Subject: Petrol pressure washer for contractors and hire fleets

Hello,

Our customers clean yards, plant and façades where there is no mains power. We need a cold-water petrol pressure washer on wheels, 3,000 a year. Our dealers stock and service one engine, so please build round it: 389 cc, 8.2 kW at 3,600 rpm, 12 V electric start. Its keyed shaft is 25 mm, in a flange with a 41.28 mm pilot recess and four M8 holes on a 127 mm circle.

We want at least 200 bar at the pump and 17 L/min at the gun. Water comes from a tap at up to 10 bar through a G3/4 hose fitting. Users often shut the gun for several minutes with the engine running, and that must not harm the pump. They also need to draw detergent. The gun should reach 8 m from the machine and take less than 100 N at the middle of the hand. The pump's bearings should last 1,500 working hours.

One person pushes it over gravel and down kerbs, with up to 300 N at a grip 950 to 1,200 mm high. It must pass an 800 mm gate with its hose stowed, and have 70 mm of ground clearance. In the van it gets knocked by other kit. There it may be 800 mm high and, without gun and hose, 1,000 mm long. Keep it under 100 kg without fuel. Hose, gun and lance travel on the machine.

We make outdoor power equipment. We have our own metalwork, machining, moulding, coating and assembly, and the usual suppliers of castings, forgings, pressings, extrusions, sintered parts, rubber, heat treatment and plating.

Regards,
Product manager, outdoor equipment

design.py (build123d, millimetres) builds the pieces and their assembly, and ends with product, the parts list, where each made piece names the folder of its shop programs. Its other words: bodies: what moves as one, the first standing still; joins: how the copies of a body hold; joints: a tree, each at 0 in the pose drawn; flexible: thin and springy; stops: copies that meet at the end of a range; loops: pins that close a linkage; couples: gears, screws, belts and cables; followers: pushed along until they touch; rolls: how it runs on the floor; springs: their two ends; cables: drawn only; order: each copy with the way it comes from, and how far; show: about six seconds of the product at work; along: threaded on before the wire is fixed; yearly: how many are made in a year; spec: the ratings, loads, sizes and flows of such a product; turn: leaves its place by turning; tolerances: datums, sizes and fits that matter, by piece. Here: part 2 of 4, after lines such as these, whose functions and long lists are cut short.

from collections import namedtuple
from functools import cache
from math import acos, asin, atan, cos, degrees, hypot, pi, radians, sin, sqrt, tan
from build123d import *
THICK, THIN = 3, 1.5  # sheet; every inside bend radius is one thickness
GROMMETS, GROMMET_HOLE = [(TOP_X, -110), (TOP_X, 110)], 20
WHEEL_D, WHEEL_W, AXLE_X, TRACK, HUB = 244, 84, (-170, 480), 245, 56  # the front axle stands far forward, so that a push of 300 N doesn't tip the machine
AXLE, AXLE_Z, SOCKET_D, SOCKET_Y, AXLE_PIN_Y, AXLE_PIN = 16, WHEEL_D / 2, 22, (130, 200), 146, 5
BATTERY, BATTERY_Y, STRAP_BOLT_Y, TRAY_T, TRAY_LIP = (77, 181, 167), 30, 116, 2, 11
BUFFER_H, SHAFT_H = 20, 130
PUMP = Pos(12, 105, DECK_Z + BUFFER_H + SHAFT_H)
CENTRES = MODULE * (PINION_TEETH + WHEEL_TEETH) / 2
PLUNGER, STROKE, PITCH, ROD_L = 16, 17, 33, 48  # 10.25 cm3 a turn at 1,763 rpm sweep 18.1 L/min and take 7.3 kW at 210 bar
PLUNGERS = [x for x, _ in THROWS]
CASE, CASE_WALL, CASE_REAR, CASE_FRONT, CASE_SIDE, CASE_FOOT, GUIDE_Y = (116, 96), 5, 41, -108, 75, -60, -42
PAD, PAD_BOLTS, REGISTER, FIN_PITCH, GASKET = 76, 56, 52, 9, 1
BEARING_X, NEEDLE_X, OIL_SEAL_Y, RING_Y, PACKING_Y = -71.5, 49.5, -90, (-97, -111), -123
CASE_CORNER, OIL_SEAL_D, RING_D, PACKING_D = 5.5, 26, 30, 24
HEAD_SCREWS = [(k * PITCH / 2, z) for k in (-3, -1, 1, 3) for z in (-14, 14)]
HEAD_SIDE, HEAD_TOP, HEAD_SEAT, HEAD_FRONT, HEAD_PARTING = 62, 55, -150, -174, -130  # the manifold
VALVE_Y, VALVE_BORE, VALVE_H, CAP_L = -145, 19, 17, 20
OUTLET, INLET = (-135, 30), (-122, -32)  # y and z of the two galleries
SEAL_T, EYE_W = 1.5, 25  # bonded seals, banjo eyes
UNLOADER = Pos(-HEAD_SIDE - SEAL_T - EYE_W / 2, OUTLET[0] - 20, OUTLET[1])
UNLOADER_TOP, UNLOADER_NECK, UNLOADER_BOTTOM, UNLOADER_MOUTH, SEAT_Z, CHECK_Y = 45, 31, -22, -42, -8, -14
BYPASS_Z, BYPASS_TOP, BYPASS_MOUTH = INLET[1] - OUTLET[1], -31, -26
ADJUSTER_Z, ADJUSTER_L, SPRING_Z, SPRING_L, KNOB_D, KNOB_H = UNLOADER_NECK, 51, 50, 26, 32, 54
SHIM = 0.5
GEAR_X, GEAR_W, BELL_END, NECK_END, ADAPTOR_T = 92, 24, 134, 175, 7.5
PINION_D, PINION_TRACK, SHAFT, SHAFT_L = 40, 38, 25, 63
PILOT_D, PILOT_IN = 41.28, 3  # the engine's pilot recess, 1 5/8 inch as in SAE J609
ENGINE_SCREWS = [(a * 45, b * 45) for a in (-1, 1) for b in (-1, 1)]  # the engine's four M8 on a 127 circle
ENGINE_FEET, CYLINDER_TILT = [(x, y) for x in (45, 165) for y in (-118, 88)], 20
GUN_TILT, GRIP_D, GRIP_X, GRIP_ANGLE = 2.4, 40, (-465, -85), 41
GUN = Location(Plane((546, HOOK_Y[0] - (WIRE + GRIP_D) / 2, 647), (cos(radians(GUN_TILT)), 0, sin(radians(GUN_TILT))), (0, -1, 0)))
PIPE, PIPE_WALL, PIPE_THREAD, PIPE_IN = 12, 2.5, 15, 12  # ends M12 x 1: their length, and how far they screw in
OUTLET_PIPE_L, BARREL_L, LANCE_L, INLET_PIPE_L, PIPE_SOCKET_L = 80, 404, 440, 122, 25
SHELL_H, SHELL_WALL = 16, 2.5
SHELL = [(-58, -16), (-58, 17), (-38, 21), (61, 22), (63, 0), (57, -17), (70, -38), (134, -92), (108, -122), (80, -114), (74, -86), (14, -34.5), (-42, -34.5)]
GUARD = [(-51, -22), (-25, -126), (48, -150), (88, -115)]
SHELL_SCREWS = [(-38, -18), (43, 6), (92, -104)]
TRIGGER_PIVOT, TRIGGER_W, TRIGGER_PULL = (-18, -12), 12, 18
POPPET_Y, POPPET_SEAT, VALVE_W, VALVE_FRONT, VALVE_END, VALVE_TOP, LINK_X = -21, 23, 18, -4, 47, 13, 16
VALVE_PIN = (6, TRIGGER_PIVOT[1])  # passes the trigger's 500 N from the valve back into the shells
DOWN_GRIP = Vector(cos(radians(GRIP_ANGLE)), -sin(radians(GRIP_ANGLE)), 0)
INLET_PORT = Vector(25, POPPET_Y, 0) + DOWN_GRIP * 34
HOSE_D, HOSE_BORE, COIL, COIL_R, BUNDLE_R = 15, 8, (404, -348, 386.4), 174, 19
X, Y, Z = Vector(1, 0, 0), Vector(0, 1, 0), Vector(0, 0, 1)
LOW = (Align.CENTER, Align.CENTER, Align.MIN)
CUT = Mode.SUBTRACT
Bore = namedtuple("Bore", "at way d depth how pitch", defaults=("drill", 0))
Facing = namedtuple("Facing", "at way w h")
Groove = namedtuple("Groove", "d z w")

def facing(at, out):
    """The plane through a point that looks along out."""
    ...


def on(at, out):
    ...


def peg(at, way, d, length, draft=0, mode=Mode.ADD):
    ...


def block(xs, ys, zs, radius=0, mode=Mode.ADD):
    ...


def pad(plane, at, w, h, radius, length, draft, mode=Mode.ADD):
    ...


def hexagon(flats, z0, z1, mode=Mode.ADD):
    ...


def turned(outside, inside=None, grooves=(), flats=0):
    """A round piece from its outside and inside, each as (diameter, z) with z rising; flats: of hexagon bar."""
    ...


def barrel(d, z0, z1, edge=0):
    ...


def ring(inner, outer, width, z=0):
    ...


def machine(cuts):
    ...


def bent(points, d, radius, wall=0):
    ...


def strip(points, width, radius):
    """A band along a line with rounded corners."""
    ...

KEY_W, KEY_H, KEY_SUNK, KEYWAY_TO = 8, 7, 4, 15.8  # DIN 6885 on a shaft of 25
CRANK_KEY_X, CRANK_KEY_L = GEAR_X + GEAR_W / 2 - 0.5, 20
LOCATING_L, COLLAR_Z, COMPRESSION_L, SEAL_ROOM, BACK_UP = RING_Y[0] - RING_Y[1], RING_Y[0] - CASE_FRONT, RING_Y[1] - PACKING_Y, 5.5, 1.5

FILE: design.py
LOCATING_RING = [(OIL_SEAL_D - 0.65, 0), *barrel(OIL_SEAL_D - 0.05, 0.3, COLLAR_Z), *barrel(RING_D - 0.05, COLLAR_Z, LOCATING_L - 0.3), (RING_D - 0.65, LOCATING_L)]
LOCATING_BORE = barrel(PLUNGER + 0.4, 0, LOCATING_L)

LEAK_GROOVE, LEAK_HOLE = Groove(OIL_SEAL_D - 2, COLLAR_Z - 4, 4), [Bore((0, -RING_D / 2, COLLAR_Z - 2), Y, 3, RING_D)]
COMPRESSION_RING, RETURN_Z = barrel(RING_D - 0.05, 0, COMPRESSION_L, 0.3), 7.5
COMPRESSION_BORE = [(PACKING_D + 0.6, 0), *barrel(PACKING_D, 0.5, SEAL_ROOM), *barrel(PLUNGER + 3, SEAL_ROOM, RETURN_Z + 2), *barrel(PLUNGER + 0.2, RETURN_Z + 2, COMPRESSION_L)]
COMPRESSION_GROOVES = [Groove(27.2, 1.8, 2.4), Groove(27.2, RETURN_Z - 1.75, 3.5)]
RETURN_HOLE = [Bore((0, -RING_D / 2, RETURN_Z), Y, 2.5, RING_D + 1)]


def make_locating_ring():  # its collar passes the packing's thrust to the crankcase's front face, at 39 MPa
    with BuildPart() as part:
        add(turned(LOCATING_RING, LOCATING_BORE, [LEAK_GROOVE]))
        machine(LEAK_HOLE)
    return part.part


def make_compression_ring():  # opens the room between the two water seals to the inlet
    with BuildPart() as part:
        add(turned(COMPRESSION_RING, COMPRESSION_BORE, COMPRESSION_GROOVES))
        machine(RETURN_HOLE)
    return part.part


@cache
def manifold_forging():
    parting, size, middle = Plane.XZ.offset(-HEAD_PARTING), (2 * HEAD_SIDE + 5, HEAD_TOP + 53), (HEAD_TOP - 47) / 2
    with BuildPart() as barrels:
        for x in PLUNGERS:
            peg((x, VALVE_Y, INLET[1]), Z, 32, HEAD_TOP - INLET[1] - 4)
    with BuildPart() as forging:
        pad(parting, (0, middle), *size, 6, HEAD_PARTING - HEAD_SEAT + 1, 3)
        pad(Plane.ZX.offset(HEAD_PARTING), (middle, 0), *size[::-1], 6, CASE_FRONT + 1 - HEAD_PARTING, 3)
        add(barrels.part)
        pad(parting, (0, HEAD_TOP - 4), 2 * PITCH + 38, 14, 4, 33, 3)  # rim under the outlet caps
        pad(parting, (0, INLET[1]), 2 * PITCH + 35, 35, 17, HEAD_PARTING - HEAD_FRONT + 1, 3)  # boss of the inlet caps
        for z in (-4, 5):
            pad(parting, (0, z), 2 * PITCH + 36, 7, 3, 33, 3)
    return forging.part


PORT, INLET_THREAD = 18.5, 18  # depth of the side ports; the inlet's is M18 x 1.5, the others M16 x 1.5
CAP_CORE, CAP_TAPPED = 20.5, 10.8  # valve and O-ring pass clear through the cap's thread
RETURN = Vector(0, -sin(radians(25)), -cos(radians(25)))  # drilled through the mouth of each ring's bore
RETURNS = [Bore(Vector(x, RING_Y[1] - RETURN_Z, -RING_D / 2) - RETURN * 5, RETURN, 3, 21) for x in PLUNGERS]


def valve_pocket(at, way, throat):
    core = CAP_TAPPED + 2.3
    return [Bore(at, way, 10, throat), Bore(at, way, CAP_CORE, core, "flat"), Bore(at, way, VALVE_BORE, CAP_L + VALVE_H, "fine"),
            Bore(Vector(at) + way * core, way, VALVE_BORE, 1.25, "lead"), Bore(at, way, 22, CAP_TAPPED, "thread", 1.5)]


MANIFOLD_CUTS = [
    Facing((0, CASE_FRONT, 4), -Y, 135, 114), *[Bore((x, CASE_FRONT, z), -Y, 6.6, 58) for x, z in HEAD_SCREWS],
    *[Bore((x, CASE_FRONT, 0), -Y, d, CASE_FRONT - y, "fine") for x in PLUNGERS for d, y in ((PLUNGER + 1, HEAD_SEAT), (PACKING_D, PACKING_Y - BACK_UP - SEAL_ROOM), (RING_D, PACKING_Y))],
    *[Bore((x, y, 0), -Y, d, 0.9, "lead") for x in PLUNGERS for d, y in ((RING_D, CASE_FRONT), (PACKING_D, PACKING_Y))],
    Facing((0, HEAD_FRONT, INLET[1]), Y, 104, 38), *[Bore((x, HEAD_SEAT, z), Y, 11.5, 0, "flat") for x, z in HEAD_SCREWS],
    Facing((0, -136, HEAD_TOP), -Z, 135, 62),
    *[cut for x in PLUNGERS for cut in valve_pocket((x, HEAD_FRONT, INLET[1]), Y, INLET[0] - HEAD_FRONT) + valve_pocket((x, VALVE_Y, HEAD_TOP), -Z, HEAD_TOP - INLET[1] - 5)],
    *[cut for s, inlet in ((-1, INLET_THREAD), (1, 16)) for cut in [
        Facing((s * HEAD_SIDE, HEAD_PARTING, 4), X * -s, 50, 114), *[Bore((s * HEAD_SIDE, *gallery), X * -s, d, PORT, "tap", 1.5) for gallery, d in ((OUTLET, 16), (INLET, inlet))],
        Bore((s * HEAD_SIDE, *OUTLET), X * -s, 9, HEAD_SIDE + 1), Bore((s * HEAD_SIDE, *INLET), X * -s, 13, HEAD_SIDE + 1)]]]


def make_manifold():
    with BuildPart() as manifold:
        add(manifold_forging())
        machine(MANIFOLD_CUTS + RETURNS)
    return manifold.part


CAP_FLATS, CAP_HEAD = 24, 7
CAP = [(VALVE_BORE - 1.1, -CAP_L), (VALVE_BORE - 0.1, -CAP_L + 0.5), (VALVE_BORE - 0.1, -10), (22, -8.45), (22, 0), (28, 0), (28, CAP_HEAD - 1.2), (CAP_FLATS - 0.4, CAP_HEAD)]
CAP_GROOVES = [Groove(VALVE_BORE - 3.7, 1.4 - CAP_L, 3.2), Groove(19.8, -2.5, 2.5)]  # the O-ring lies in the plain bore, past its lead-in
CAP_PORT = [Bore((0, 0, CAP_HEAD), -Z, 12, 13.5, "tap", 1), Bore((0, 0, CAP_HEAD), -Z, 5, CAP_HEAD + CAP_L + 1)]


def make_valve_cap(ported=False):
    with BuildPart() as cap:
        add(turned(CAP, grooves=CAP_GROOVES, flats=CAP_FLATS))
        machine(CAP_PORT if ported else [])
    return cap.part


# ---- Unloader: origin where its valve crosses its outlet


def flat_forging(outline, half, corner, edge):
    """Drafted to both sides of z = 0, with rounded edges."""
    with BuildPart() as forging:
        with BuildSketch() as sketch:
            Polygon(*outline, align=None)
            fillet(sketch.vertices(), corner)
        extrude(amount=half, taper=3)
        fillet(forging.faces().sort_by(Axis.Z)[-1].edges(), edge)
        mirror(about=Plane.XY)
    return forging.part


EYE_Y = OUTLET[0] - UNLOADER.position.Y


@cache
def unloader_forging():
    mouth, top, bottom = UNLOADER_MOUTH - 2, UNLOADER_TOP + 2, UNLOADER_BOTTOM - 2
    outline = [(mouth, -14), (-14, -14), (-14, bottom), (14, bottom), (14, -14), (EYE_Y + 14, -14), (EYE_Y + 14, 14), (14, 14), (14, top), (-14, top), (-14, 24), (-26, 14), (mouth, 14)]
    return Plane.YZ * flat_forging(outline, EYE_W / 2 + 1, 4, 2.5)


# The seat is wider than the stem, so pump pressure holds the cone shut. At 230 bar the piston's step lifts it against the spring's 502 N;
# pump pressure then falls, and the trapped hose pressure holds it open with 920 N against 630 N until the gun is opened
STEM, PISTON, SEAT_BORE, LIFT, STEP_Z, CHAMBER_TOP = 7, 10, 8.5, 1, 17, 5
UNLOADER_STUD = [(20, UNLOADER_NECK), (20, UNLOADER_TOP - 1), (18, UNLOADER_TOP)]
UNLOADER_RELIEF = Groove(17.8, UNLOADER_NECK, 2.5)
SENSING = Vector(0, cos(radians(32)), sin(radians(32)))  # leads hose pressure under the piston's step
UNLOADER_GUIDES = [Bore((0, 0, UNLOADER_TOP), -Z, STEM, UNLOADER_TOP - 3, "fine"), Bore((0, 0, UNLOADER_TOP), -Z, PISTON, UNLOADER_TOP - STEP_Z, "fine")]
UNLOADER_LEADS = [Bore((0, 0, STEP_Z), -Z, STEM, 0.8, "lead"), Bore((0, 0, UNLOADER_TOP), -Z, PISTON, 1.2, "lead")]
Seat = namedtuple("Seat", "d bore land length")  # a hardened ring, pressed in, with a ground land of 45 degrees
CHECK_SEAT, CHECK_BALL = Seat(10, 6, 0.5, 4), 9
SEAT_REGISTER, SEAT_TAP = 12.5, 9  # the bored chamber centres the unloader seat under the piston's guide; the thread only holds it
UNLOADER_CUTS = [
    *[Facing((s * EYE_W / 2, -5, 10), X * -s, 84, 76) for s in (-1, 1)], Bore((EYE_W / 2, EYE_Y, 0), -X, 16.2, EYE_W + 1),
    Facing((0, 0, UNLOADER_BOTTOM), Z, 30, 32), Bore((0, 0, UNLOADER_BOTTOM), Z, SEAT_REGISTER, CHAMBER_TOP - UNLOADER_BOTTOM, "fine"),
    Bore((0, 0, UNLOADER_BOTTOM), Z, 13, SEAT_TAP + 1.5, "flat"), Bore((0, 0, UNLOADER_BOTTOM), Z, 14, SEAT_TAP, "thread", 1),
    Facing((0, UNLOADER_MOUTH, 0), Y, 30, 32), Bore((0, UNLOADER_MOUTH, 0), Y, 16, 12.3, "tap", 1.5), Bore((0, UNLOADER_MOUTH, 0), Y, 13, CHECK_Y - 7 - UNLOADER_MOUTH, "flat"),
    Bore((0, UNLOADER_MOUTH, 0), Y, CHECK_BALL + 2.5, CHECK_Y - UNLOADER_MOUTH, "flat"), Bore((0, CHECK_Y, 0), Y, CHECK_SEAT.d, CHECK_SEAT.length, "fine"),
    Bore((0, UNLOADER_MOUTH, 0), Y, 7, EYE_Y - UNLOADER_MOUTH), Bore(Vector(0, UNLOADER_MOUTH, -5) + SENSING * 19, SENSING, 2, 27)]


def make_unloader_housing():
    with BuildPart() as housing:
        add(unloader_forging())
        block((-20, 20), (-20, 20), (UNLOADER_NECK, UNLOADER_TOP + 5), mode=CUT)
        add(turned(UNLOADER_STUD, grooves=[UNLOADER_RELIEF]))
        machine(UNLOADER_GUIDES + UNLOADER_LEADS + UNLOADER_CUTS)
    return housing.part


def seat_shape(seat):
    """Outside and inside; the valve shuts on the top."""
    return [(seat.d - 0.5, 0), *barrel(seat.d + 0.03, 0.5, seat.length)], [*barrel(seat.bore, 0, seat.length - seat.land), (seat.bore + 2 * seat.land, seat.length)]


def make_valve_seat(seat):
    return turned(*seat_shape(seat))


SEAT_FACE, SEAT_FLATS, SEAT_WAY, SEAT_DEPTH = UNLOADER_BOTTOM - SEAL_T, 22, 6, 7
SEAT_END, SEAT_PILOT, SEAT_THREAD_END = BYPASS_TOP - 11, SEAT_REGISTER - 0.02, UNLOADER_BOTTOM + SEAT_TAP - 1.5
SEAT = [(10.9, SEAT_END), (11.9, SEAT_END + 0.8), (11.9, SEAT_FACE - 6), (26, SEAT_FACE - 6), (26, SEAT_FACE), (14, SEAT_FACE), (14, SEAT_THREAD_END - 0.7),
        *barrel(SEAT_PILOT, SEAT_THREAD_END, SEAT_Z - 0.5), (SEAT_PILOT - 1, SEAT_Z)]
SEAT_GROOVES = [Groove(9.2, SEAT_END + 3, 2.4), Groove(12.5, SEAT_FACE, 2)]
CONE_TOP, SLOT = CHAMBER_TOP - LIFT, 1.5  # cone and piston each have a screwdriver slot
CONE = [(SEAT_BORE - 2.5, SEAT_Z - 4), (SEAT_BORE - 2.5, SEAT_Z - 1.25), (SEAT_BORE + 2, SEAT_Z + 1), (SEAT_BORE + 2, SEAT_Z + 3), (9, SEAT_Z + 4), (9, CONE_TOP)]
CONE_THREAD = Bore((0, 0, CONE_TOP), -Z, 5, 8.3, "tap", 0.8)
PISTON_SHAPE = [(4, CONE_TOP - 7), (5, CONE_TOP - 6.5), (5, CONE_TOP), (STEM - 0.65, CONE_TOP), (STEM - 0.05, CONE_TOP + 0.3), (STEM - 0.05, STEP_Z + 4), (PISTON - 0.05, STEP_Z + 5),
                (PISTON - 0.05, SPRING_Z - 3.5), (PISTON - 1, SPRING_Z - 3)]
PISTON_GROOVES = [Groove(STEM - 2.4, 8, 2), Groove(PISTON - 2.4, 26, 2), Groove(3.9, CONE_TOP - 1.4, 1.4)]
SPRING_SEAT = [(15.4, -4), (16, -3.7), (16, 0), (9, 0), (9, 2.5), (8, 3)]
SPRING_SEAT_BORE = [(PISTON + 0.2, -4), (PISTON + 0.2, -3), (0, -3), (0, 3)]
ADJUSTER_FLATS, ADJUSTER_ROOM = 24, SPRING_Z + SPRING_L + SHIM - ADJUSTER_Z
ADJUSTER = [(ADJUSTER_FLATS - 0.4, 0), (28, 1.2), (28, ADJUSTER_L - 1.2), (ADJUSTER_FLATS - 0.4, ADJUSTER_L)]
ADJUSTER_CUTS = [Bore((0, 0, 0), Z, 18.5, ADJUSTER_ROOM, "flat"), Bore((0, 0, 0), Z, 20, 17, "thread", 1.5), Bore((0, 0, ADJUSTER_L), -Z, 5, 9, "tap", 0.8)]
BANJO_L, BANJO_FLATS = EYE_W + 2 * SEAL_T + 16, 22
BANJO = [(14.2, -BANJO_L), (16, -BANJO_L + 0.9), (16, 0), (26, 0), (26, 6.8), (BANJO_FLATS - 0.4, 8)]
BANJO_WAIST = [Groove(13.5, -SEAL_T - EYE_W + 3, EYE_W - 6)]
BANJO_BORE, BANJO_CROSS = Bore((0, 0, -BANJO_L), Z, 8, BANJO_L - 9), Bore((0, 8, -SEAL_T - EYE_W / 2), -Y, 6, 17)
# The inlet bolt tightens on its own shoulder and seals in the nylon eye with two O-rings; the water passes it at 2.5 m/s
INLET_NOSE, INLET_BODY, INLET_HEAD, INLET_FLATS, RUN_OUT = 23, 23.9, EYE_W + 0.3, 24, 2.3
INLET_BOLT = [(INLET_THREAD - 1.8, -16), *barrel(INLET_THREAD, -15.1, 0), (INLET_NOSE - 0.6, 0), *barrel(INLET_NOSE, 0.3, EYE_W / 2), *barrel(INLET_BODY, EYE_W / 2, INLET_HEAD),
              *barrel(28, INLET_HEAD, INLET_HEAD + 6.8), (INLET_FLATS - 0.4, INLET_HEAD + 8)]
INLET_GROOVES = [Groove(20.9, 2, 2), Groove(21.4, EYE_W - 4.4, 2.6), Groove(18.5, 6, EYE_W - 12)]
INLET_BORE, INLET_CROSS = Bore((0, 0, -16), Z, 12, EYE_W + 10), [Bore(Z * EYE_W / 2 - way * 12, way, 7, 24) for way in (X, Y)]


def make_unloader_seat():
    return turned(SEAT, barrel(SEAT_WAY, SEAT_END, SEAT_Z - SEAT_DEPTH) + barrel(SEAT_BORE, SEAT_Z - SEAT_DEPTH, SEAT_Z), SEAT_GROOVES, SEAT_FLATS)


def screwdriver_slot(z):
    block((-PISTON, PISTON), (-SLOT / 2, SLOT / 2), (z - SLOT, z + SLOT), mode=CUT)


def make_bypass_cone():
    with BuildPart() as cone:
        add(turned(CONE))
        machine([CONE_THREAD])
        screwdriver_slot(CONE[0][1])
    return cone.part


def make_unloader_piston():
    with BuildPart() as piston:
        add(turned(PISTON_SHAPE, grooves=PISTON_GROOVES))
        screwdriver_slot(PISTON_SHAPE[-1][1])
    return piston.part

def make_spring_seat():
    return turned(SPRING_SEAT, SPRING_SEAT_BORE)


def make_adjuster():
    with BuildPart() as adjuster:
        add(turned(ADJUSTER, flats=ADJUSTER_FLATS))
        machine(ADJUSTER_CUTS)
    return adjuster.part


def make_banjo_bolt():
    with BuildPart() as bolt:
        add(turned(BANJO, grooves=BANJO_WAIST, flats=BANJO_FLATS))
        machine([BANJO_BORE, BANJO_CROSS])
    return bolt.part


def make_inlet_bolt():
    with BuildPart() as bolt:
        add(turned(INLET_BOLT, grooves=INLET_GROOVES, flats=INLET_FLATS))
        machine([INLET_BORE, *INLET_CROSS])
    return bolt.part


KNOB_TOP = 2.5


@cache
def knob_moulding():
    with BuildPart() as outside:
        peg((0, 0, 0), Z, KNOB_D, KNOB_H - 0.5, 0.6)
        fillet(outside.edges().sort_by(Axis.Z)[-1], 2)
        for k in range(12):
            peg(Vector(KNOB_D / 2 - 0.6, 0, 0).rotate(Axis.Z, 30 * k), Z, 4, KNOB_H - 4, 0.8)
    with BuildPart() as core:
        with BuildSketch():
            RegularPolygon(ADJUSTER_FLATS / 2 + 0.6, 6, major_radius=False)
        extrude(amount=KNOB_H - 0.5 - KNOB_TOP, taper=0.5)
        peg((0, 0, 0), Z, 5.5, KNOB_H - 0.5)
    return outside.part, core.part


def make_pressure_knob():
    outside, core = knob_moulding()
    with BuildPart() as knob:
        add(outside)
        add(core, mode=CUT)
    return knob.part


BYPASS_EYE, BYPASS_EYE_D = Vector(0, INLET[0] - UNLOADER.position.Y, BYPASS_Z), 30
EYE_BORE = [(INLET_BODY + 1.5, 0), (INLET_BODY + 0.7, 0.7), (INLET_BODY + 0.35, 19), (INLET_NOSE + 0.35, 19.8), (INLET_NOSE + 0.25, EYE_W)]  # stepped, so that the first O-ring passes clear of the inlet's edge

@cache
def bypass_moulding():
    """The outside, the eye's pin and the two side cores."""
    corner, mouth = Vector(0, 0, BYPASS_Z), Vector(0, BYPASS_MOUTH, BYPASS_Z)
    with BuildPart() as outside:
        for way in (X, -X):
            peg(BYPASS_EYE, way, BYPASS_EYE_D, EYE_W / 2, 1)
        peg(corner, Y, 19, BYPASS_EYE.Y)
        peg(corner, Z, 18.5, BYPASS_TOP - BYPASS_Z)
        add(Pos(mouth) * Rot(-90, 0, 0) * turned([(25, 0), (25, 15), (19, 19), (19, -BYPASS_MOUTH)]))
    eye = on(BYPASS_EYE - X * EYE_W / 2, X) * turned(EYE_BORE)
    with BuildPart() as inlet:
        peg(mouth, Y, 16.5, 15, 0.5)
        peg(mouth, Y, 13, BYPASS_EYE.Y - BYPASS_MOUTH, 0.6)
        add(eye, mode=CUT)
    with BuildPart() as bypass:
        peg((0, 0, BYPASS_TOP), -Z, 12.3, 12, 0.5)
        peg((0, 0, BYPASS_TOP), -Z, 11, BYPASS_TOP - BYPASS_Z, 1)
        add(inlet.part, mode=CUT)
    return outside.part, eye, inlet.part, bypass.part


BYPASS_THREAD = Bore((0, BYPASS_MOUTH, BYPASS_Z), Y, 18, 12.3, "thread", 1.5)


def make_bypass_housing():
    outside, *cores = bypass_moulding()
    with BuildPart() as housing:
        add(outside)
        for core in cores:
            add(core, mode=CUT)
        machine([BYPASS_THREAD])
    return housing.part


# Coil springs: wire, outside diameter, active coils, free and fitted length
CHECK_BALL_Y = CHECK_Y + CHECK_SEAT.bore / 2 + CHECK_SEAT.land - CHECK_BALL / sqrt(2)
COUPLING_THREAD, CHECK_POCKET = 11.5, 3
CHECK_SPRING_Y = UNLOADER_MOUTH - SEAL_T + COUPLING_THREAD - CHECK_POCKET
UNLOADER_SPRING, CHECK_SPRING, GUN_SPRING = (3.2, 16, 4, SPRING_L + 3.95, SPRING_L), (0.7, 9, 5, 19, 15.9), (0.8, 7, 6, 17, 13)


def make_spring(wire, outer, coils, free, fitted):
    return ring(outer - 2 * wire, outer, fitted)


# ---- Gun


def pipe_shape(length):
    return barrel(PIPE, 0, length, 0.6)


def make_pipe(length):
    return turned(pipe_shape(length), barrel(PIPE - 2 * PIPE_WALL, 0, length))


@cache
def gun_valve_forging():
    across, port = Vector(-DOWN_GRIP.Y, DOWN_GRIP.X), INLET_PORT + DOWN_GRIP * 1.5
    lug = [port - across * 10 - DOWN_GRIP * 34, port - across * 10, port + across * 10]
    front, top, end = VALVE_FRONT - 1.5, VALVE_TOP + 1.5, VALVE_END + 1.5
    return flat_forging([(front, lug[0].Y), *[(p.X, p.Y) for p in lug], (end, POPPET_Y - 7), (end, POPPET_Y + 10), (25, POPPET_Y + 10), (25, top), (front, top)], VALVE_W / 2, 2, 1.2)


POPPET_STEM, GUN_SEAT = 4, Seat(8, 5, 0.2, 3)
GUN_VALVE_CUTS = [
    Facing((VALVE_FRONT, -8, 0), X, 50, 24), Bore(X * VALVE_FRONT, X, PIPE, PIPE_IN + 1.5, "thread", 1), Bore(X * VALVE_FRONT, X, PIPE - 1, PIPE_THREAD, "flat"), Bore(X * VALVE_FRONT, X, 5, LINK_X + 1 - VALVE_FRONT),
    Bore((VALVE_FRONT, POPPET_Y, 0), X, POPPET_STEM, LINK_X - VALVE_FRONT, "fine"), Bore((*VALVE_PIN, VALVE_W / 2), -Z, 4.1, VALVE_W + 1),
    Bore((LINK_X + 1, VALVE_TOP, 0), -Y, 16, 0, "flat"), Bore((LINK_X + 1, VALVE_TOP, 0), -Y, 8, 8.5, "tap", 1), Bore((LINK_X, VALVE_TOP, 0), -Y, 4, VALVE_TOP - POPPET_Y),
    Bore((VALVE_END, POPPET_Y, 0), -X, 17, 0, "flat"), Bore((VALVE_END, POPPET_Y, 0), -X, 9, VALVE_END - POPPET_SEAT, "flat"), Bore((VALVE_END, POPPET_Y, 0), -X, 10, 8.5, "thread", 1),
    Bore((VALVE_END, POPPET_Y, 0), -X, GUN_SEAT.bore, VALVE_END - LINK_X + 3), Bore((POPPET_SEAT, POPPET_Y, 0), -X, GUN_SEAT.d, GUN_SEAT.length, "fine"),
    Facing(INLET_PORT, -DOWN_GRIP, 24, 24), Bore(INLET_PORT, -DOWN_GRIP, PIPE - 1, PIPE_THREAD, "flat"), Bore(INLET_PORT, -DOWN_GRIP, PIPE, PIPE_IN + 1.5, "thread", 1), Bore(INLET_PORT, -DOWN_GRIP, 5, 31)]


def make_gun_valve():
    with BuildPart() as valve:
        add(gun_valve_forging())
        machine(GUN_VALVE_CUTS)
    return valve.part


TRIGGER_NOSE, NOSE_PIN, NOSE_R = (TRIGGER_PIVOT[0] + 4.5, POPPET_Y - 0.8), 4, 4.4  # a hardened pin in the trigger bears on the poppet
TRIGGER_PLAY = 0.5  # lets the poppet always reach its seat
POPPET_TIP, POPPET_BACK, POPPET_CONE = TRIGGER_NOSE[0] + NOSE_PIN / 2 + TRIGGER_PLAY, POPPET_SEAT + 4.5, POPPET_SEAT - GUN_SEAT.bore / 2 - GUN_SEAT.land
POPPET = [(POPPET_STEM - 0.6, POPPET_TIP), (POPPET_STEM - 0.04, POPPET_TIP + 0.3), *[(d, POPPET_CONE + d / 2) for d in (POPPET_STEM - 0.04, 7)], (7, POPPET_BACK), (5, POPPET_BACK), (5, POPPET_BACK + 2.5), (4, POPPET_BACK + 3)]
POPPET_GROOVES = [Groove(2.4, 3, 1.4), Groove(2.4, 11, POPPET_SEAT - 11.8)]


def make_poppet():  # ball and push pin in one piece
    return turned(POPPET, grooves=POPPET_GROOVES)


@cache
def trigger_moulding():
    """The outside, and the side core that lays the nose pin bare."""
    x, y = TRIGGER_PIVOT
    middle = [(x + 0.5, y - 26), (-3, -80), (6, -108)]
    with BuildPart() as trigger:
        with BuildSketch():
            add(strip([(x + 0.5, y), *middle, (4, -116)], 11, 12))
            with Locations((x + 0.5, y)):
                Circle(5.5)
            with Locations(TRIGGER_NOSE):
                Circle(NOSE_R)
        extrude(amount=TRIGGER_W / 2, taper=0.6, dir=Z)
        with BuildSketch(Plane.XY.offset(1.5)):
            add(strip([(x + 0.5, y - 4.6), *middle, (4.6, -113.6)], 5.6, 12))
            with Locations(TRIGGER_NOSE):
                Circle(NOSE_R, mode=CUT)
        extrude(amount=TRIGGER_W, taper=-1, dir=Z, mode=CUT)
        peg((x, y, 0), Z, 4.25, TRIGGER_W, mode=CUT)
        peg((*TRIGGER_NOSE, 0), Z, NOSE_PIN - 0.08, TRIGGER_W, mode=CUT)
        mirror(about=Plane.XY)
    with BuildPart() as core:
        pad(Plane.YZ.offset(TRIGGER_NOSE[0]), (TRIGGER_NOSE[1], 0), 2 * NOSE_R + 2, POPPET_STEM + 1, 0.5, 60, -1)
    return trigger.part, core.part


def make_trigger():
    outside, core = trigger_moulding()
    with BuildPart() as trigger:
        add(outside)
        add(core, mode=CUT)
    return trigger.part


# The safety catch folds out of the grip, 5 degrees past centre to its stop, and props the trigger shut; a bowed spring washer keeps it out or in
CATCH_L, CATCH_W, CATCH_HUB, CATCH_TIP, CATCH_OUT, CATCH_ROOM, CATCH_PIN_L = 37, 4.4, 4.5, 2.5, 125, 5, 20
GRIP_FRONT = Plane((*SHELL[-2], 0), Vector(SHELL[-3]) - Vector(SHELL[-2]), Z)
CATCH = Location(GRIP_FRONT) * Pos(25, 2)  # x down the grip, y into it
CATCH_STOP = -6.45  # the upper end of its window


@cache
def make_safety_catch():
    with BuildPart() as catch:
        with BuildSketch() as outline:
            Polygon((0, -CATCH_HUB + 0.1), (CATCH_L - 12, -3.1), (CATCH_L - 7, -7), (CATCH_L - 4, -7), (CATCH_L - 4, 0.1 - CATCH_TIP), (CATCH_L, 0.1 - CATCH_TIP), (CATCH_L, CATCH_TIP - 0.1), (0, CATCH_HUB - 0.1), align=None)
            fillet(outline.vertices().sort_by(Axis.Y)[:2], 1)  # thumb lug
            Circle(CATCH_HUB)
            with Locations((CATCH_L, 0)):
                Circle(CATCH_TIP)
        extrude(amount=CATCH_W / 2, dir=Z)
        peg((0, 0, 0), Z, 4.25, CATCH_W, mode=CUT)
        mirror(about=Plane.XY)
    return catch.part


def shell_body(inset):
    with BuildPart() as body:
        with BuildSketch() as outline:
            Polygon(*SHELL[::-1], align=None)
            fillet(outline.vertices(), 11)
            if inset:
                offset(amount=-inset)
        extrude(amount=SHELL_H - inset, taper=2)
        fillet(body.faces().sort_by(Axis.Z)[-1].edges(), 8 - inset)
    return body.part


@cache
def shell_moulding(screwed):
    """The outside and the room inside; the far shell takes the screws' heads."""
    pull, drop = radians(TRIGGER_PULL), TRIGGER_PIVOT[1] - SHELL[-1][1]
    slot = (TRIGGER_PIVOT[0] - 5.05, TRIGGER_PIVOT[0] + 6.15 / cos(pull) + drop * tan(pull))  # its ends stop the trigger
    with BuildPart() as outside:
        add(shell_body(0))
        extrude(strip(GUARD, 4.2, 18), 8, Z, taper=2)
        with BuildSketch(Plane.XY.offset(SHELL_H)):  # ribbing and panel on the head
            with Locations(*[(8 + 6 * k + y / 6, y) for k in range(5) for y in (6, -8)]):
                RectangleRounded(2.5, 12, 1, rotation=-10)
            with Locations((-21, -1)):
                RectangleRounded(42, 20, 6)
        extrude(amount=-0.7, mode=CUT)
        peg(CATCH.position, Z, 2 * CATCH_HUB + 0.5, CATCH_PIN_L / 2 + 2.5, 1)
        for at in SHELL_SCREWS * screwed:
            peg((*at, SHELL_H), -Z, 7.6, SHELL_H - 3, 1, CUT)
    with BuildPart() as room:
        add(shell_body(SHELL_WALL))
        for at in SHELL_SCREWS:
            peg((*at, SHELL_H), -Z, 11.6 if screwed else 8.4, SHELL_H, 1, CUT)
            peg((*at, 0), Z, *((3.9, 3) if screwed else (3.1, SHELL_H - 2.2, 0.6)))
        for at, width in ((TRIGGER_PIVOT, TRIGGER_W), (VALVE_PIN, VALVE_W)):
            peg((*at, SHELL_H), -Z, 8.4, SHELL_H - width / 2 - 0.3, 1, CUT)
            peg((*at, 0), Z, 4.05, 12.2)
        for y in (0, POPPET_Y):  # ribs that hold the valve
            pad(Plane.XY.offset(SHELL_H).rotated((180, 0, 0)), (12, -y), 18, 2, 0.6, SHELL_H - VALVE_W / 2, 1, CUT)
        pad(Plane.XY.offset(SHELL_H).rotated((180, 0, 0)), (TRIGGER_NOSE[0] + 1, -POPPET_Y), 9, 2, 0.6, SHELL_H - TRIGGER_W / 2 - 0.4, 1, CUT)  # keeps the nose pin in
        peg(CATCH.position + Z * SHELL_H, -Z, 2 * CATCH_HUB + 0.6, SHELL_H, 1, CUT)
        peg(CATCH.position, Z, 4.05, CATCH_PIN_L / 2 + 0.2)
        pad(Plane(CATCH), ((CATCH_STOP + CATCH_L + CATCH_TIP + 0.5) / 2, 0), CATCH_L + CATCH_TIP + 0.5 - CATCH_STOP, 12, 0.5, CATCH_ROOM / 2, 0.6)
        peg((CATCH * Pos(CATCH_L, CATCH_TIP + 1.57, SHELL_H)).position, -Z, 3.6, SHELL_H, 1, CUT)  # the folded catch lies on it
        pad(Plane.XY, (sum(slot) / 2, SHELL[-1][1]), slot[1] - slot[0], 12, 0.5, TRIGGER_W / 2 + 0.4, 0.6)
        peg((0, 0, 0), -X, PIPE + 0.1, 70)
        peg(INLET_PORT, DOWN_GRIP, PIPE + 0.1, INLET_PIPE_L)
    return outside.part, room.part


def make_gun_shell(screwed):
    outside, room = shell_moulding(screwed)
    with BuildPart() as shell:
        add(outside)
        add(room, mode=CUT)
    return mirror(shell.part, Plane.XY) if screwed else shell.part


GRIP_L = GRIP_X[1] - GRIP_X[0]
GRIP_SCREW_X, GRIP_SCREW_Y, GRIP_SEAT, GRIP_SLIT = (14, GRIP_L - 14), 11.5, 3, 0.4
VENT_GROUPS, VENT_PITCH = (58, 138, 250, 330), 8


@cache
def grip_moulding():
    """Half the barrel grip; the other half is the same piece, turned over."""
    with BuildPart() as outside:
        add(Rot(0, 90, 0) * turned([(PIPE - 1, 0), (GRIP_D - 10, 1), (GRIP_D, 7), (GRIP_D, GRIP_L - 7), (GRIP_D - 10, GRIP_L - 1), (PIPE - 1, GRIP_L)]))
        split(bisect_by=Plane.XY.offset(GRIP_SLIT / 2))
        for x in GRIP_SCREW_X:
            peg((x, -GRIP_SCREW_Y, GRIP_D / 2), -Z, 6.6, GRIP_D / 2 - GRIP_SEAT, 1, CUT)
    with BuildPart() as room:
        inner = GRIP_D - 2 * SHELL_WALL
        add(Rot(0, 90, 0) * turned([(PIPE - 1, 2.5), (inner - 7, 3.5), (inner, 8), (inner, GRIP_L - 8), (inner - 7, GRIP_L - 3.5), (PIPE - 1, GRIP_L - 2.5)]))
        split(bisect_by=Plane.XY)
        for x in (GRIP_L / 4 + 3, GRIP_L / 2 + 4, 3 * GRIP_L / 4 + 5):  # ribs that clamp the barrel
            pad(Plane.XY.offset(GRIP_D / 2).rotated((180, 0, 0)), (x, 0), 2.2, GRIP_D, 0.5, GRIP_D / 2, 1, CUT)
        for x in GRIP_SCREW_X:
            for side, boss, hole, depth in ((-1, 10.4, 3.3, GRIP_SEAT), (1, 7, 2.4, 11)):
                peg((x, side * GRIP_SCREW_Y, GRIP_D / 2), -Z, boss, GRIP_D / 2, 1, CUT)
                peg((x, side * GRIP_SCREW_Y, 0), Z, hole + 0.1, depth, 0.6)
            pad(Plane.XY, (x, GRIP_SCREW_Y + 6), 1.6, 7, 0.5, GRIP_D / 2, -1, CUT)
        with BuildSketch():
            with Locations(*[(x, 0) for x in VENT_GROUPS]):
                with GridLocations(VENT_PITCH, 14, 7, 2):
                    SlotOverall(9, 4, rotation=90)
        extrude(amount=GRIP_D / 2 + 1, taper=1)
        peg((-1, 0, 0), X, PIPE, GRIP_L + 2)
    return outside.part, room.part


def make_grip_half():
    outside, room = grip_moulding()
    with BuildPart() as half:
        add(outside)
        add(room, mode=CUT)
    return half.part


# ---- Bought: engine (origin on its shaft at the flange), wheels, battery, hose and fittings

CYLINDER = Plane((112, 0, 0), X, (0, -cos(radians(CYLINDER_TILT)), sin(radians(CYLINDER_TILT))))
FOOT_T, HEAD_END, SILENCER_Z, TANK_Z, FAN_X = 13, 240, 142, 128, 190
STARTER_STUD, EARTH_STUD = Vector(175, 150, 80), Vector(-7, -118, -22)


def make_engine_block():
    with BuildPart() as engine:
        with BuildSketch(Plane.YZ.offset(8)) as outline:
            Polygon((68, -120), (68, -78), (112, -55), (112, 35), (70, 88), (-66, 88), (-132, 5), (-132, -60), (-98, -78), (-98, -120), align=None)
            fillet(outline.vertices(), 14)
        extrude(amount=FAN_X - 8)
        block((25, 185), (-138, 108), (-SHAFT_H, FOOT_T - SHAFT_H))
        for x, y in ENGINE_FEET:
            peg((x, y, -SHAFT_H), Z, 10, FOOT_T, mode=CUT)
        peg((0, 0, 0), X, 150, 8)
        for y, z in ENGINE_SCREWS:
            peg((0, y, z), X, 8, 22, mode=CUT)
        peg((0, 0, 0), X, PILOT_D, PILOT_IN + 0.5, mode=CUT)
        peg((0, 0, 0), X, SHAFT + 0.2, 40.2, mode=CUT)
        peg((29.8, 0, 0), X, 36.4, 10.4, mode=CUT)
        for y, z in [(-62, 74), (-92, 38), (-118, -22), (-86, -84), (56, -84), (98, -20), (62, 72)]:  # cover bolts
            peg((8, y, z), -X, 20, 8)
            peg((0, y, z), -X, 12, 7)
        for z in (-62, -48, -34):
            block((14, FAN_X - 6), (-140, -120), (z, z + 5))
        peg((26, -120, -62), (0, -1, 0.8), 28, 44)  # oil filler
        with Locations(CYLINDER.location):
            with Locations((0, 0, 60)):
                Box(100, 96, HEAD_END - 60, align=LOW)
            with Locations(*[(0, -2, 112 + 9 * k) for k in range(11)]):
                Box(130, 122, 3.5)  # cooling fins
            with Locations((0, 0, HEAD_END - 14)):
                Box(116, 116, 14, align=LOW)
            with Locations((0, 0, 205)):
                with GridLocations(104, 104, 2, 2):
                    Cylinder(9, 24, align=LOW)  # head bolts
        add(bent([(70, -166, 62), (32, -166, 62), (32, -166, SILENCER_Z)], 36, 24))  # exhaust pipe
        block((44, 52), (-196, -136), (36, 88), 3)
        block((FAN_X - 22, 300), (-222, -160), (100, SILENCER_Z), 6)  # inlet and carburettor
        peg((272, -192, 104), -Z, 50, 50)
        for x in (30, 160):  # tank brackets
            for y in (-50, 55):
                block((x, x + 22), (y - 10, y + 10), (80, TANK_Z))
        peg((70, 112, 45), X, 72, FAN_X - 70)  # starter and solenoid
        peg((110, STARTER_STUD.Y - 8, STARTER_STUD.Z), X, 44, STARTER_STUD.X - 118)
        peg(STARTER_STUD, -X, 8, 10)
    return engine.part


def make_silencer():
    with BuildPart() as silencer:
        with BuildSketch(Plane.YZ) as outline:
            with BuildLine():
                Polyline((-80, 266), (-80, SILENCER_Z), (-254, SILENCER_Z), (-254, 254), (-240, 268))
                ThreePointArc((-240, 268), (-160, 283), (-80, 266))
            make_face()
            fillet(outline.vertices(), 5)
        extrude(amount=156)
        with BuildSketch(Plane.YZ):  # louvres of the heat shield
            with Locations((-166, 203)):
                with GridLocations(88, 13, 2, 8):
                    SlotOverall(54, 6.5)
        extrude(amount=5, mode=CUT)
        peg((0, -166, 192), -X, 12, 5)
        with BuildSketch(Plane.XZ.offset(254)):
            with Locations((78, 200)):
                with GridLocations(1, 13, 1, 8):
                    SlotOverall(128, 5)
            with Locations((66, 212)):
                Circle(36, mode=CUT)
        extrude(amount=-4, mode=CUT)
        for k in range(9):
            block((18 + 14.5 * k, 25 + 14.5 * k), (-256, -228), (258, 280), mode=CUT)
        add(on((66, -254, 212), -Y) * ring(52, 60, 5))  # outlet
        peg((66, -254, 212), Y, 30, 25, mode=CUT)
    return silencer.part


def make_rocker_cover():
    with BuildPart() as cover:
        with BuildSketch(CYLINDER.offset(HEAD_END)) as outline:
            Polygon((-54, -22), (-26, -56), (26, -56), (54, -22), (50, 54), (-50, 54), align=None)
            fillet(outline.vertices(), 18)
        extrude(amount=34, taper=10)
        fillet(cover.faces().sort_by(Axis(CYLINDER.origin, CYLINDER.z_dir))[-1].edges(), 8)
        with BuildSketch(CYLINDER.offset(HEAD_END)):  # rim
            add(outline.sketch_local)
            offset(amount=3)
        extrude(amount=5)
        with BuildSketch(CYLINDER.offset(HEAD_END + 34)) as panel:
            RegularPolygon(38, 6)
            fillet(panel.vertices(), 12)
        extrude(amount=2.5, taper=35)
        with Locations(CYLINDER.location * Pos(0, 6, HEAD_END + 36)):
            Cone(19, 13, 3, align=LOW)
            Cylinder(6, 8, align=LOW)
    return cover.part


def make_air_cleaner():
    with BuildPart() as cleaner:
        block((166, 312), (-248, -86), (SILENCER_Z, 280), 18)
        block((163, 315), (-251, -83), (SILENCER_Z, SILENCER_Z + 30), 6)
        peg((240, -168, 280), Z, 26, 4)
        block((220, 260), (-171, -165), (282, 294), 2)  # wing nut
    return cleaner.part


def make_fan_housing():
    with BuildPart() as housing:
        with BuildSketch(Plane.YZ.offset(FAN_X)):
            Circle(126)
            Polygon((-225, -5), (-60, -110), (0, 0), (-20, 98), (-225, 98), align=None)
        extrude(amount=54)
        peg((FAN_X + 54, 0, 0), X, 210, 50, 18)  # recoil starter
        with Locations(Plane.YZ.offset(FAN_X + 104).location):
            with PolarLocations(58, 16):
                Box(36, 9, 8, mode=CUT)
        block((FAN_X + 60, FAN_X + 82), (70, 140), (60, 82), 8)  # pull handle
        block((FAN_X + 5, FAN_X + 54), (110, 165), (-40, 50), 6)  # key switch
        block((FAN_X + 28, FAN_X + 31), (160, 188), (-5, 17))
    return housing.part


def make_fuel_tank():
    with BuildPart() as tank:
        block((18, 296), (-74, 146), (TANK_Z, 268), 30)
        pad(Plane.XY.offset(196), (157, 36), 290, 230, 34, 4, 0)  # seam
        peg((157, 50, 266), Z, 74, 18, 5)  # filler cap
    return tank.part

def make_engine_shaft():
    with BuildPart() as shaft:
        add(turned(barrel(SHAFT, NECK_END + ADAPTOR_T - SHAFT_L, NECK_END + ADAPTOR_T + 40, 1)))
        peg((0, 0, NECK_END + ADAPTOR_T + 30), Z, 36, 10)
        add(ENGINE_KEY * make_key(ENGINE_KEY_L), mode=CUT)
    return shaft.part


ENGINE_KEY_L = 40
ENGINE_KEY, CRANK_KEY = [Location(Plane((SHAFT / 2 - KEY_SUNK, 0, z), Z, X)) for z in (NECK_END - 28, CRANK_KEY_X)]


def make_key(length):
    with BuildPart() as key:
        with BuildSketch():
            SlotOverall(length, KEY_W)
        extrude(amount=KEY_H)
    return key.part


RIM_D, RIM_W, RIM_FLANGE, WHEEL_MID = 100, 60, 122, TRACK - SOCKET_Y[1]


def make_tyre():
    r, w = WHEEL_D / 2, WHEEL_W / 2
    with BuildPart() as tyre:
        with BuildSketch(Plane.XZ):
            with BuildLine():
                Polyline((RIM_D / 2, 0), (RIM_D / 2, RIM_W / 2), (RIM_FLANGE / 2, RIM_W / 2))
                ThreePointArc((RIM_FLANGE / 2, RIM_W / 2), (r - 34, w), (r - 9, w - 11))
                ThreePointArc((r - 9, w - 11), (r - 2.3, w - 26), (r, 0))
                Line((r, 0), (RIM_D / 2, 0))
            make_face()
            with Locations((r, 5), (r - 2, 15), (r - 5, 24)):
                Rectangle(7, 2.5, mode=CUT)  # tread grooves
        revolve(axis=Axis.Z)
        with Locations((0, 0, w - 5)):
            with PolarLocations(r - 10, 72):
                Box(20, 3.5, 16, rotation=(0, 42, 0), align=(Align.CENTER, Align.CENTER, Align.CENTER), mode=CUT)  # shoulder ribs
        mirror(about=Plane.XY)
    return Pos(0, 0, WHEEL_MID) * tyre.part


def make_rim():
    w, hub = RIM_W / 2, HUB - WHEEL_MID - 1
    with BuildPart() as rim:
        with BuildSketch(Plane.XZ):
            half = [(RIM_D / 2, w), (RIM_FLANGE / 2, w), (RIM_FLANGE / 2, w + 4), (RIM_D / 2 + 2, w + 4), (RIM_D / 2 - 3, w - 2), (RIM_D / 2 - 5, 6), (RIM_D / 2 - 9, 2), (21, 2)]
            Polygon((17.5, 1 - WHEEL_MID), (21, 1 - WHEEL_MID), *[(x, -z) for x, z in half[::-1]], *half, (21, hub), (17.5, hub), align=None)
        revolve(axis=Axis.Z)
        with PolarLocations(33, 4, 45):
            Cylinder(5.5, 14)  # rim bolts
        peg((30, -30, 10), (-0.5, 0.2, 1), 8, 24)  # valve
    return Pos(0, 0, WHEEL_MID) * rim.part


def make_wheel_bearings():
    return turned([(21, 0), (21, 1), (35, 1), (35, 12), (21, 12), (21, HUB - 12), (35, HUB - 12), (35, HUB - 1), (21, HUB - 1), (21, HUB)], barrel(AXLE, 0, HUB))


TERMINALS = [Vector(14 - BATTERY[0], y, BATTERY[2] + 6) for y in (76, -76)]


def make_battery():
    with BuildPart() as battery:
        block((-BATTERY[0], 0), (-BATTERY[1] / 2, BATTERY[1] / 2), (0, BATTERY[2]), 4)
        for at in TERMINALS:
            peg(at, -Z, 12, 8)
    return battery.part


BUFFER_D, BUFFER_STUD = 40, 23

def make_buffer_plate():
    return turned([(8, -BUFFER_STUD), (8, 0), (BUFFER_D - 0.6, 0), (BUFFER_D - 0.6, 2)])


def make_buffer_rubber():
    return turned(barrel(BUFFER_D, 2, BUFFER_H - 2))


HANDWHEEL_STUD = 60


def make_handwheel():
    with BuildPart() as knob:
        with BuildSketch(Plane.XY.offset(14)) as star:
            Circle(25)
            with PolarLocations(28, 7):
                Circle(7.5, mode=CUT)
            fillet(star.vertices(), 3)
        extrude(amount=17)
        add(turned([(10, -HANDWHEEL_STUD), (10, 0), (20, 0), (20, 14)]))
    return knob.part


def make_grommet():
    return turned([(26, -THIN - 2), (26, -THIN), (GROMMET_HOLE, -THIN), (GROMMET_HOLE, 0), (26, 0), (26, 1.5), (23, 3)], barrel(14, -THIN - 2, 3))


def make_cap_screw(d, length):
    with BuildPart() as screw:
        add(turned([(d, -length), (d, 0), *barrel({5: 8.5, 6: 10, 8: 13}[d], 0, d)]))
        hexagon(d - 1 - (d > 6), 0.45 * d, d, CUT)
    return screw.part


def make_countersunk_screw(d, length):
    with BuildPart() as screw:
        add(turned([(d, -length), (d, -0.62 * d), (2.24 * d, 0)]))
        hexagon(5, -3.5, 0, CUT)
    return screw.part


def make_pan_screw(d, length, head, high):
    with BuildPart() as screw:
        add(turned([(d, -length), (d, 0), (head, 0), (head, 0.5 * high), (0.65 * head, high)]))
        for turn in (0, 90):
            with Locations((0, 0, high)):
                Box(0.5 * head, 0.8, high, rotation=(0, 0, turn), mode=CUT)
    return screw.part


FLANGED = {6: (10, 14.2), 8: (13, 17.9)}  # DIN 6921 and 6923: across flats, flange


def make_flanged(d, length=0):
    """A flange bolt, or without a length its nut."""
    flats, flange = FLANGED[d]
    with BuildPart() as part:
        add(turned([(flange, 0), (flange, 1.1), (flats - 0.5, 2.4)]))
        hexagon(flats, 0, d)
        peg((0, 0, 0), -Z, d, length) if length else peg((0, 0, 0), Z, d, d, mode=CUT)
    return part.part


def make_lock_nut():
    return turned([(18, 0), (21, 1.1), (21, 9.7), (18, 10.8), (16.9, 10.8), (16.9, 13), (14.4, 14.4)], barrel(12, 0, 14.4), flats=18)


def make_o_ring(bore, cord):
    with BuildPart() as seal:
        Torus((bore + cord) / 2, cord / 2)
    return seal.part


def make_bearing(bore, outside, width, inner):
    middle = bore + 0.32 * (outside - bore)
    return ring(bore, middle, width) if inner else ring(middle + 0.1, outside, width)


def make_bowed_washer(bore, outside, thick, free):
    with BuildPart() as washer:
        with BuildSketch(Plane.XZ):
            with BuildLine():
                low, high = [SagittaArc((-outside / 2, z), (outside / 2, z), free - thick) for z in (0, thick)]
                Line(low @ 0, high @ 0)
                Line(low @ 1, high @ 1)
            make_face()
        extrude(amount=outside, both=True)
        add(ring(bore, outside - 0.1, free + 2, -1), mode=Mode.INTERSECT)
    return washer.part


def make_circlip(inner, outer, thick):
    with BuildPart() as clip:
        add(ring(inner, outer, thick))
        block((-outer, 0), (-2, 2), (0, thick), mode=CUT)
    return clip.part


def make_lip_seal(shaft, bore, width, squeeze=0.3):
    """Open toward +z."""
    with BuildPart() as seal:
        add(turned(barrel(bore + squeeze, 0, width, 0.5), [(shaft + 0.2, 0), (shaft - squeeze, 0.3 * width), (shaft - squeeze, 0.8 * width), (shaft + 1, width)]))
        add(ring(shaft + 3.4, bore - 3, width, width / 2), mode=CUT)
    return seal.part


def make_plug(d, length, collar, high, flats=0, bore=0):
    with BuildPart() as plug:
        add(turned([(d, -length), (d, 0), *barrel(collar, 0, 3)]))
        hexagon(flats, 3, high) if flats else hexagon(d / 2, -1, 3, CUT)
        if bore:
            peg((0, 0, -length), Z, bore, length, mode=CUT)
    return plug.part


def make_sight_glass():
    return turned([(27, -8), (27, 0), (32, 0), (32, 4), (27, 5.5), (14, 7)])


def make_check_valve():
    with BuildPart() as valve:
        add(turned([*barrel(VALVE_BORE, 0, 5), *barrel(16, 5, VALVE_H)], [*barrel(10, 0, 5), *barrel(14, 5, 9), *barrel(0, 9, 11), *barrel(5, 11, VALVE_H)]))
        for turn in (45, 135):
            with Locations((0, 0, 5)):
                Box(20, 8, 4, rotation=(0, 0, turn), align=LOW, mode=CUT)
            with Locations((0, 0, 11)):  # the cage is open to its top
                Box(20, 3, VALVE_H - 13, rotation=(0, 0, turn), align=LOW, mode=CUT)
        add(ring(11, 18, VALVE_H - 13, 11), mode=CUT)
    return valve.part


def make_priming_valve():
    with BuildPart() as valve:
        add(turned([(12, -13.5), (12, 0), (23, 0), (23, 8), (19, 8), (19, 28), (6, 28), (6, 33)], [(4, -13.5), (4, 10), (0, 10), (0, 33)], flats=20))
        add(turned([(26, 33), (26, 38), (10, 38), (10, 42)]))
        peg((0, 0, 19), Y, 8, 26)
    return valve.part


BARB, COUPLING_L, QUICK_PLUG, QUICK_L = Vector(0, 36, 12), 56, 14, 20


def quick_face(z):
    """Where a 3/8 quick plug lies in its socket."""
    groove = QUICK_PLUG - 1
    return [(QUICK_PLUG, z), (QUICK_PLUG, z + 8), (groove, z + 9), (groove, z + 11), (QUICK_PLUG, z + 12), (QUICK_PLUG, z + QUICK_L)]


def make_outlet_coupling():
    with BuildPart() as coupling:
        add(turned([(16, -COUPLING_THREAD), (16, 0), (26, 0), (26, 24)], flats=22))
        add(turned([(20, 24), (20, 30), (26, 30), (26, 38), (24.5, 39), (24.5, 47), (26, 48), (26, COUPLING_L - 2), (21, COUPLING_L)]))
        peg(BARB, -Y, 7, 28)  # detergent injector
        peg(BARB - Y * 18, -Y, 12, 9)
        peg((0, 0, -COUPLING_THREAD), Z, CHECK_SPRING[1] + 0.4, CHECK_POCKET, mode=CUT)
        add(turned([(6, -COUPLING_THREAD), (6, COUPLING_L - QUICK_L), *quick_face(COUPLING_L - QUICK_L)]), mode=CUT)
    return coupling.part


def make_inlet_swivel():
    return turned([(18, -12), (18, 0), (24, 0), (24, 8), (32, 8), (37, 10), (37, 26), (32, 28)], [(12, -12), (12, 16), (26.44, 16), (26.44, 28)], flats=32)  # G3/4


PIPE_PORT = PIPE_IN + 1


def make_pipe_socket():
    return turned(barrel(20, 0, PIPE_SOCKET_L, 1.5), barrel(PIPE, 0, PIPE_SOCKET_L), flats=17)


def make_lance_coupling():
    with BuildPart() as coupling:
        add(turned([(22, 0), (22, 6), (34, 8), (36, 12), (36, 34), (32, 36)], [(PIPE, 0), (PIPE, PIPE_PORT), (7, PIPE_PORT), (7, 22), (22, 22), (22, 36)]))  # M22 x 1.5
        for k in range(10):
            peg(Vector(19.5, 0, 10).rotate(Axis.Z, 36 * k), Z, 7, 26, mode=CUT)
    return coupling.part


def make_lance_nipple():
    return turned([(22, -14), (22, 0), (28, 0), (28, 11), (18, 12), (18, 20)], [(7, -14), (7, 20 - PIPE_PORT), (PIPE, 20 - PIPE_PORT), (PIPE, 20)], flats=24)


NOZZLE_SLIDE = 8


def make_nozzle_holder():
    return turned([(22, 0), (22, 9), (16, 9), (16, 50), (18.6, 50), (18.6, 54), (14, 54), (14, 92)], [(PIPE, 0), (PIPE, PIPE_PORT), (6, PIPE_PORT), (6, 84), (1.4, 88), (1.4, 92)], flats=19)


def make_nozzle_sleeve():
    with BuildPart() as sleeve:
        add(turned([(28, 10), (35, 13), (35, 52), (27, 92), (33, 93), (33, 97), (26, 98), (25, 104)],
                   [(16.2, 10), (16.2, 50 - NOZZLE_SLIDE), (20, 50 - NOZZLE_SLIDE), (20, 54), (14.2, 54), (14.2, 92), (19, 94), (19, 104)], [Groove(32.8 - 0.8 * k, 56 + 4 * k, 1.5) for k in range(9)]))
        for x in (-4, 3):  # blades that flatten the jet
            block((x, x + 1), (-10, 10), (96, 103))
        for k in range(6):
            peg(Vector(19.5, 0, 18).rotate(Axis.Z, 60 * k), Z, 7, 30, mode=CUT)
    return sleeve.part


def make_gun_plug():
    return turned([(22, 0), (22, 16), *quick_face(16)], [(PIPE, 0), (PIPE, PIPE_PORT), (7, PIPE_PORT), (7, 16 + QUICK_L)], flats=19)


FERRULE, HOSE_IN, GUARD_L = 20, 16, 104


def make_hose_plug():
    return turned([*quick_face(-QUICK_L), (FERRULE, 0), (FERRULE, 30)], [(7, -QUICK_L), (7, 30 - HOSE_IN), (HOSE_D, 30 - HOSE_IN), (HOSE_D, 30)])


def make_hose_socket():
    return turned([(21, -QUICK_L), (26, -18), (26, -10), (24.5, -9), (24.5, -2), (26, -1), (26, 6), (FERRULE, 8), (FERRULE, 44)],
                  [*quick_face(-QUICK_L), (7, 0), (7, 44 - HOSE_IN), (HOSE_D, 44 - HOSE_IN), (HOSE_D, 44)])


def make_bend_guard():
    ribs = [Groove(21.5 - 0.35 * k, 30 + 9 * k, 3.5) for k in range(8)]
    return turned([(25, 0), (26, 26), (22, GUARD_L)], [(FERRULE - 0.4, 0), (FERRULE - 0.4, 24), (HOSE_D, 24), (HOSE_D, GUARD_L)], ribs)


COUPLING = PUMP * UNLOADER * on((0, UNLOADER_MOUTH - SEAL_T, 0), -Y)
HOSE_PLUG = COUPLING * Pos(0, 0, COUPLING_L)
GUN_PLUG = GUN * on(INLET_PORT + DOWN_GRIP * (INLET_PIPE_L - 2 * PIPE_IN), DOWN_GRIP)
HOSE_SOCKET = GUN_PLUG * Pos(0, 0, 16 + QUICK_L)


def make_hose():
    def coil(turns):  # the turns lie round one another in a bundle
        angle, lay = radians(360 * turns - 15), radians(48 * turns)
        r = (COIL_R + BUNDLE_R * cos(lay)) / cos(pi / 8)
        return Vector(COIL) + Vector(r * cos(angle), BUNDLE_R * sin(lay), r * sin(angle))

    start, leaves, enters, end = [place.position for place in (HOSE_PLUG * up(30 - HOSE_IN), HOSE_PLUG * up(160), HOSE_SOCKET * up(200), HOSE_SOCKET * up(44 - HOSE_IN))]
    lead, tail = [(120, -345, 200), (330, -332, 128), (535, -338, 135)], [(330, -392, 165), (530, -362, 82), (775, -318, 105), (872, -298, 275)]
    turns = [coil(k / 8) for k in range(53)]
    path = FilletPolyline(start, leaves, *lead, *turns, *tail, enters, end, radius=[65] + [160] * len(lead) + [148] * len(turns) + [150, 230, 230, 170, 130]).wire()
    mouths = [facing(start, leaves - start) * (Circle(HOSE_D / 2) - Circle(HOSE_BORE / 2)).face(), facing(end, end - enters) * (Circle(HOSE_D / 2) - Circle(HOSE_BORE / 2)).face()]
    walls = [wall for rim in mouths[0].wires() for wall in Shell.sweep(rim, path).faces()]
    return Solid(Shell(walls + mouths))


# ---- Places

SHAFTS = PUMP * Location(Plane.YZ)  # z along the crankshaft, x to the rear of the pump
PINION_AT = SHAFTS * Pos(-CENTRES, 0, 0) * Rot(0, 0, 180)
SIDE_COVER = PUMP * on((-CASE_SIDE, 0, 0), -X)
REAR_GASKET = PUMP * Location(Plane((0, CASE_REAR, 0), -X, Y))
REAR_COVER = REAR_GASKET * Pos(0, 0, GASKET)
VALVE_AT = PUMP * UNLOADER
WATER_INLET = VALVE_AT * on((0, BYPASS_MOUTH, BYPASS_Z), -Y)
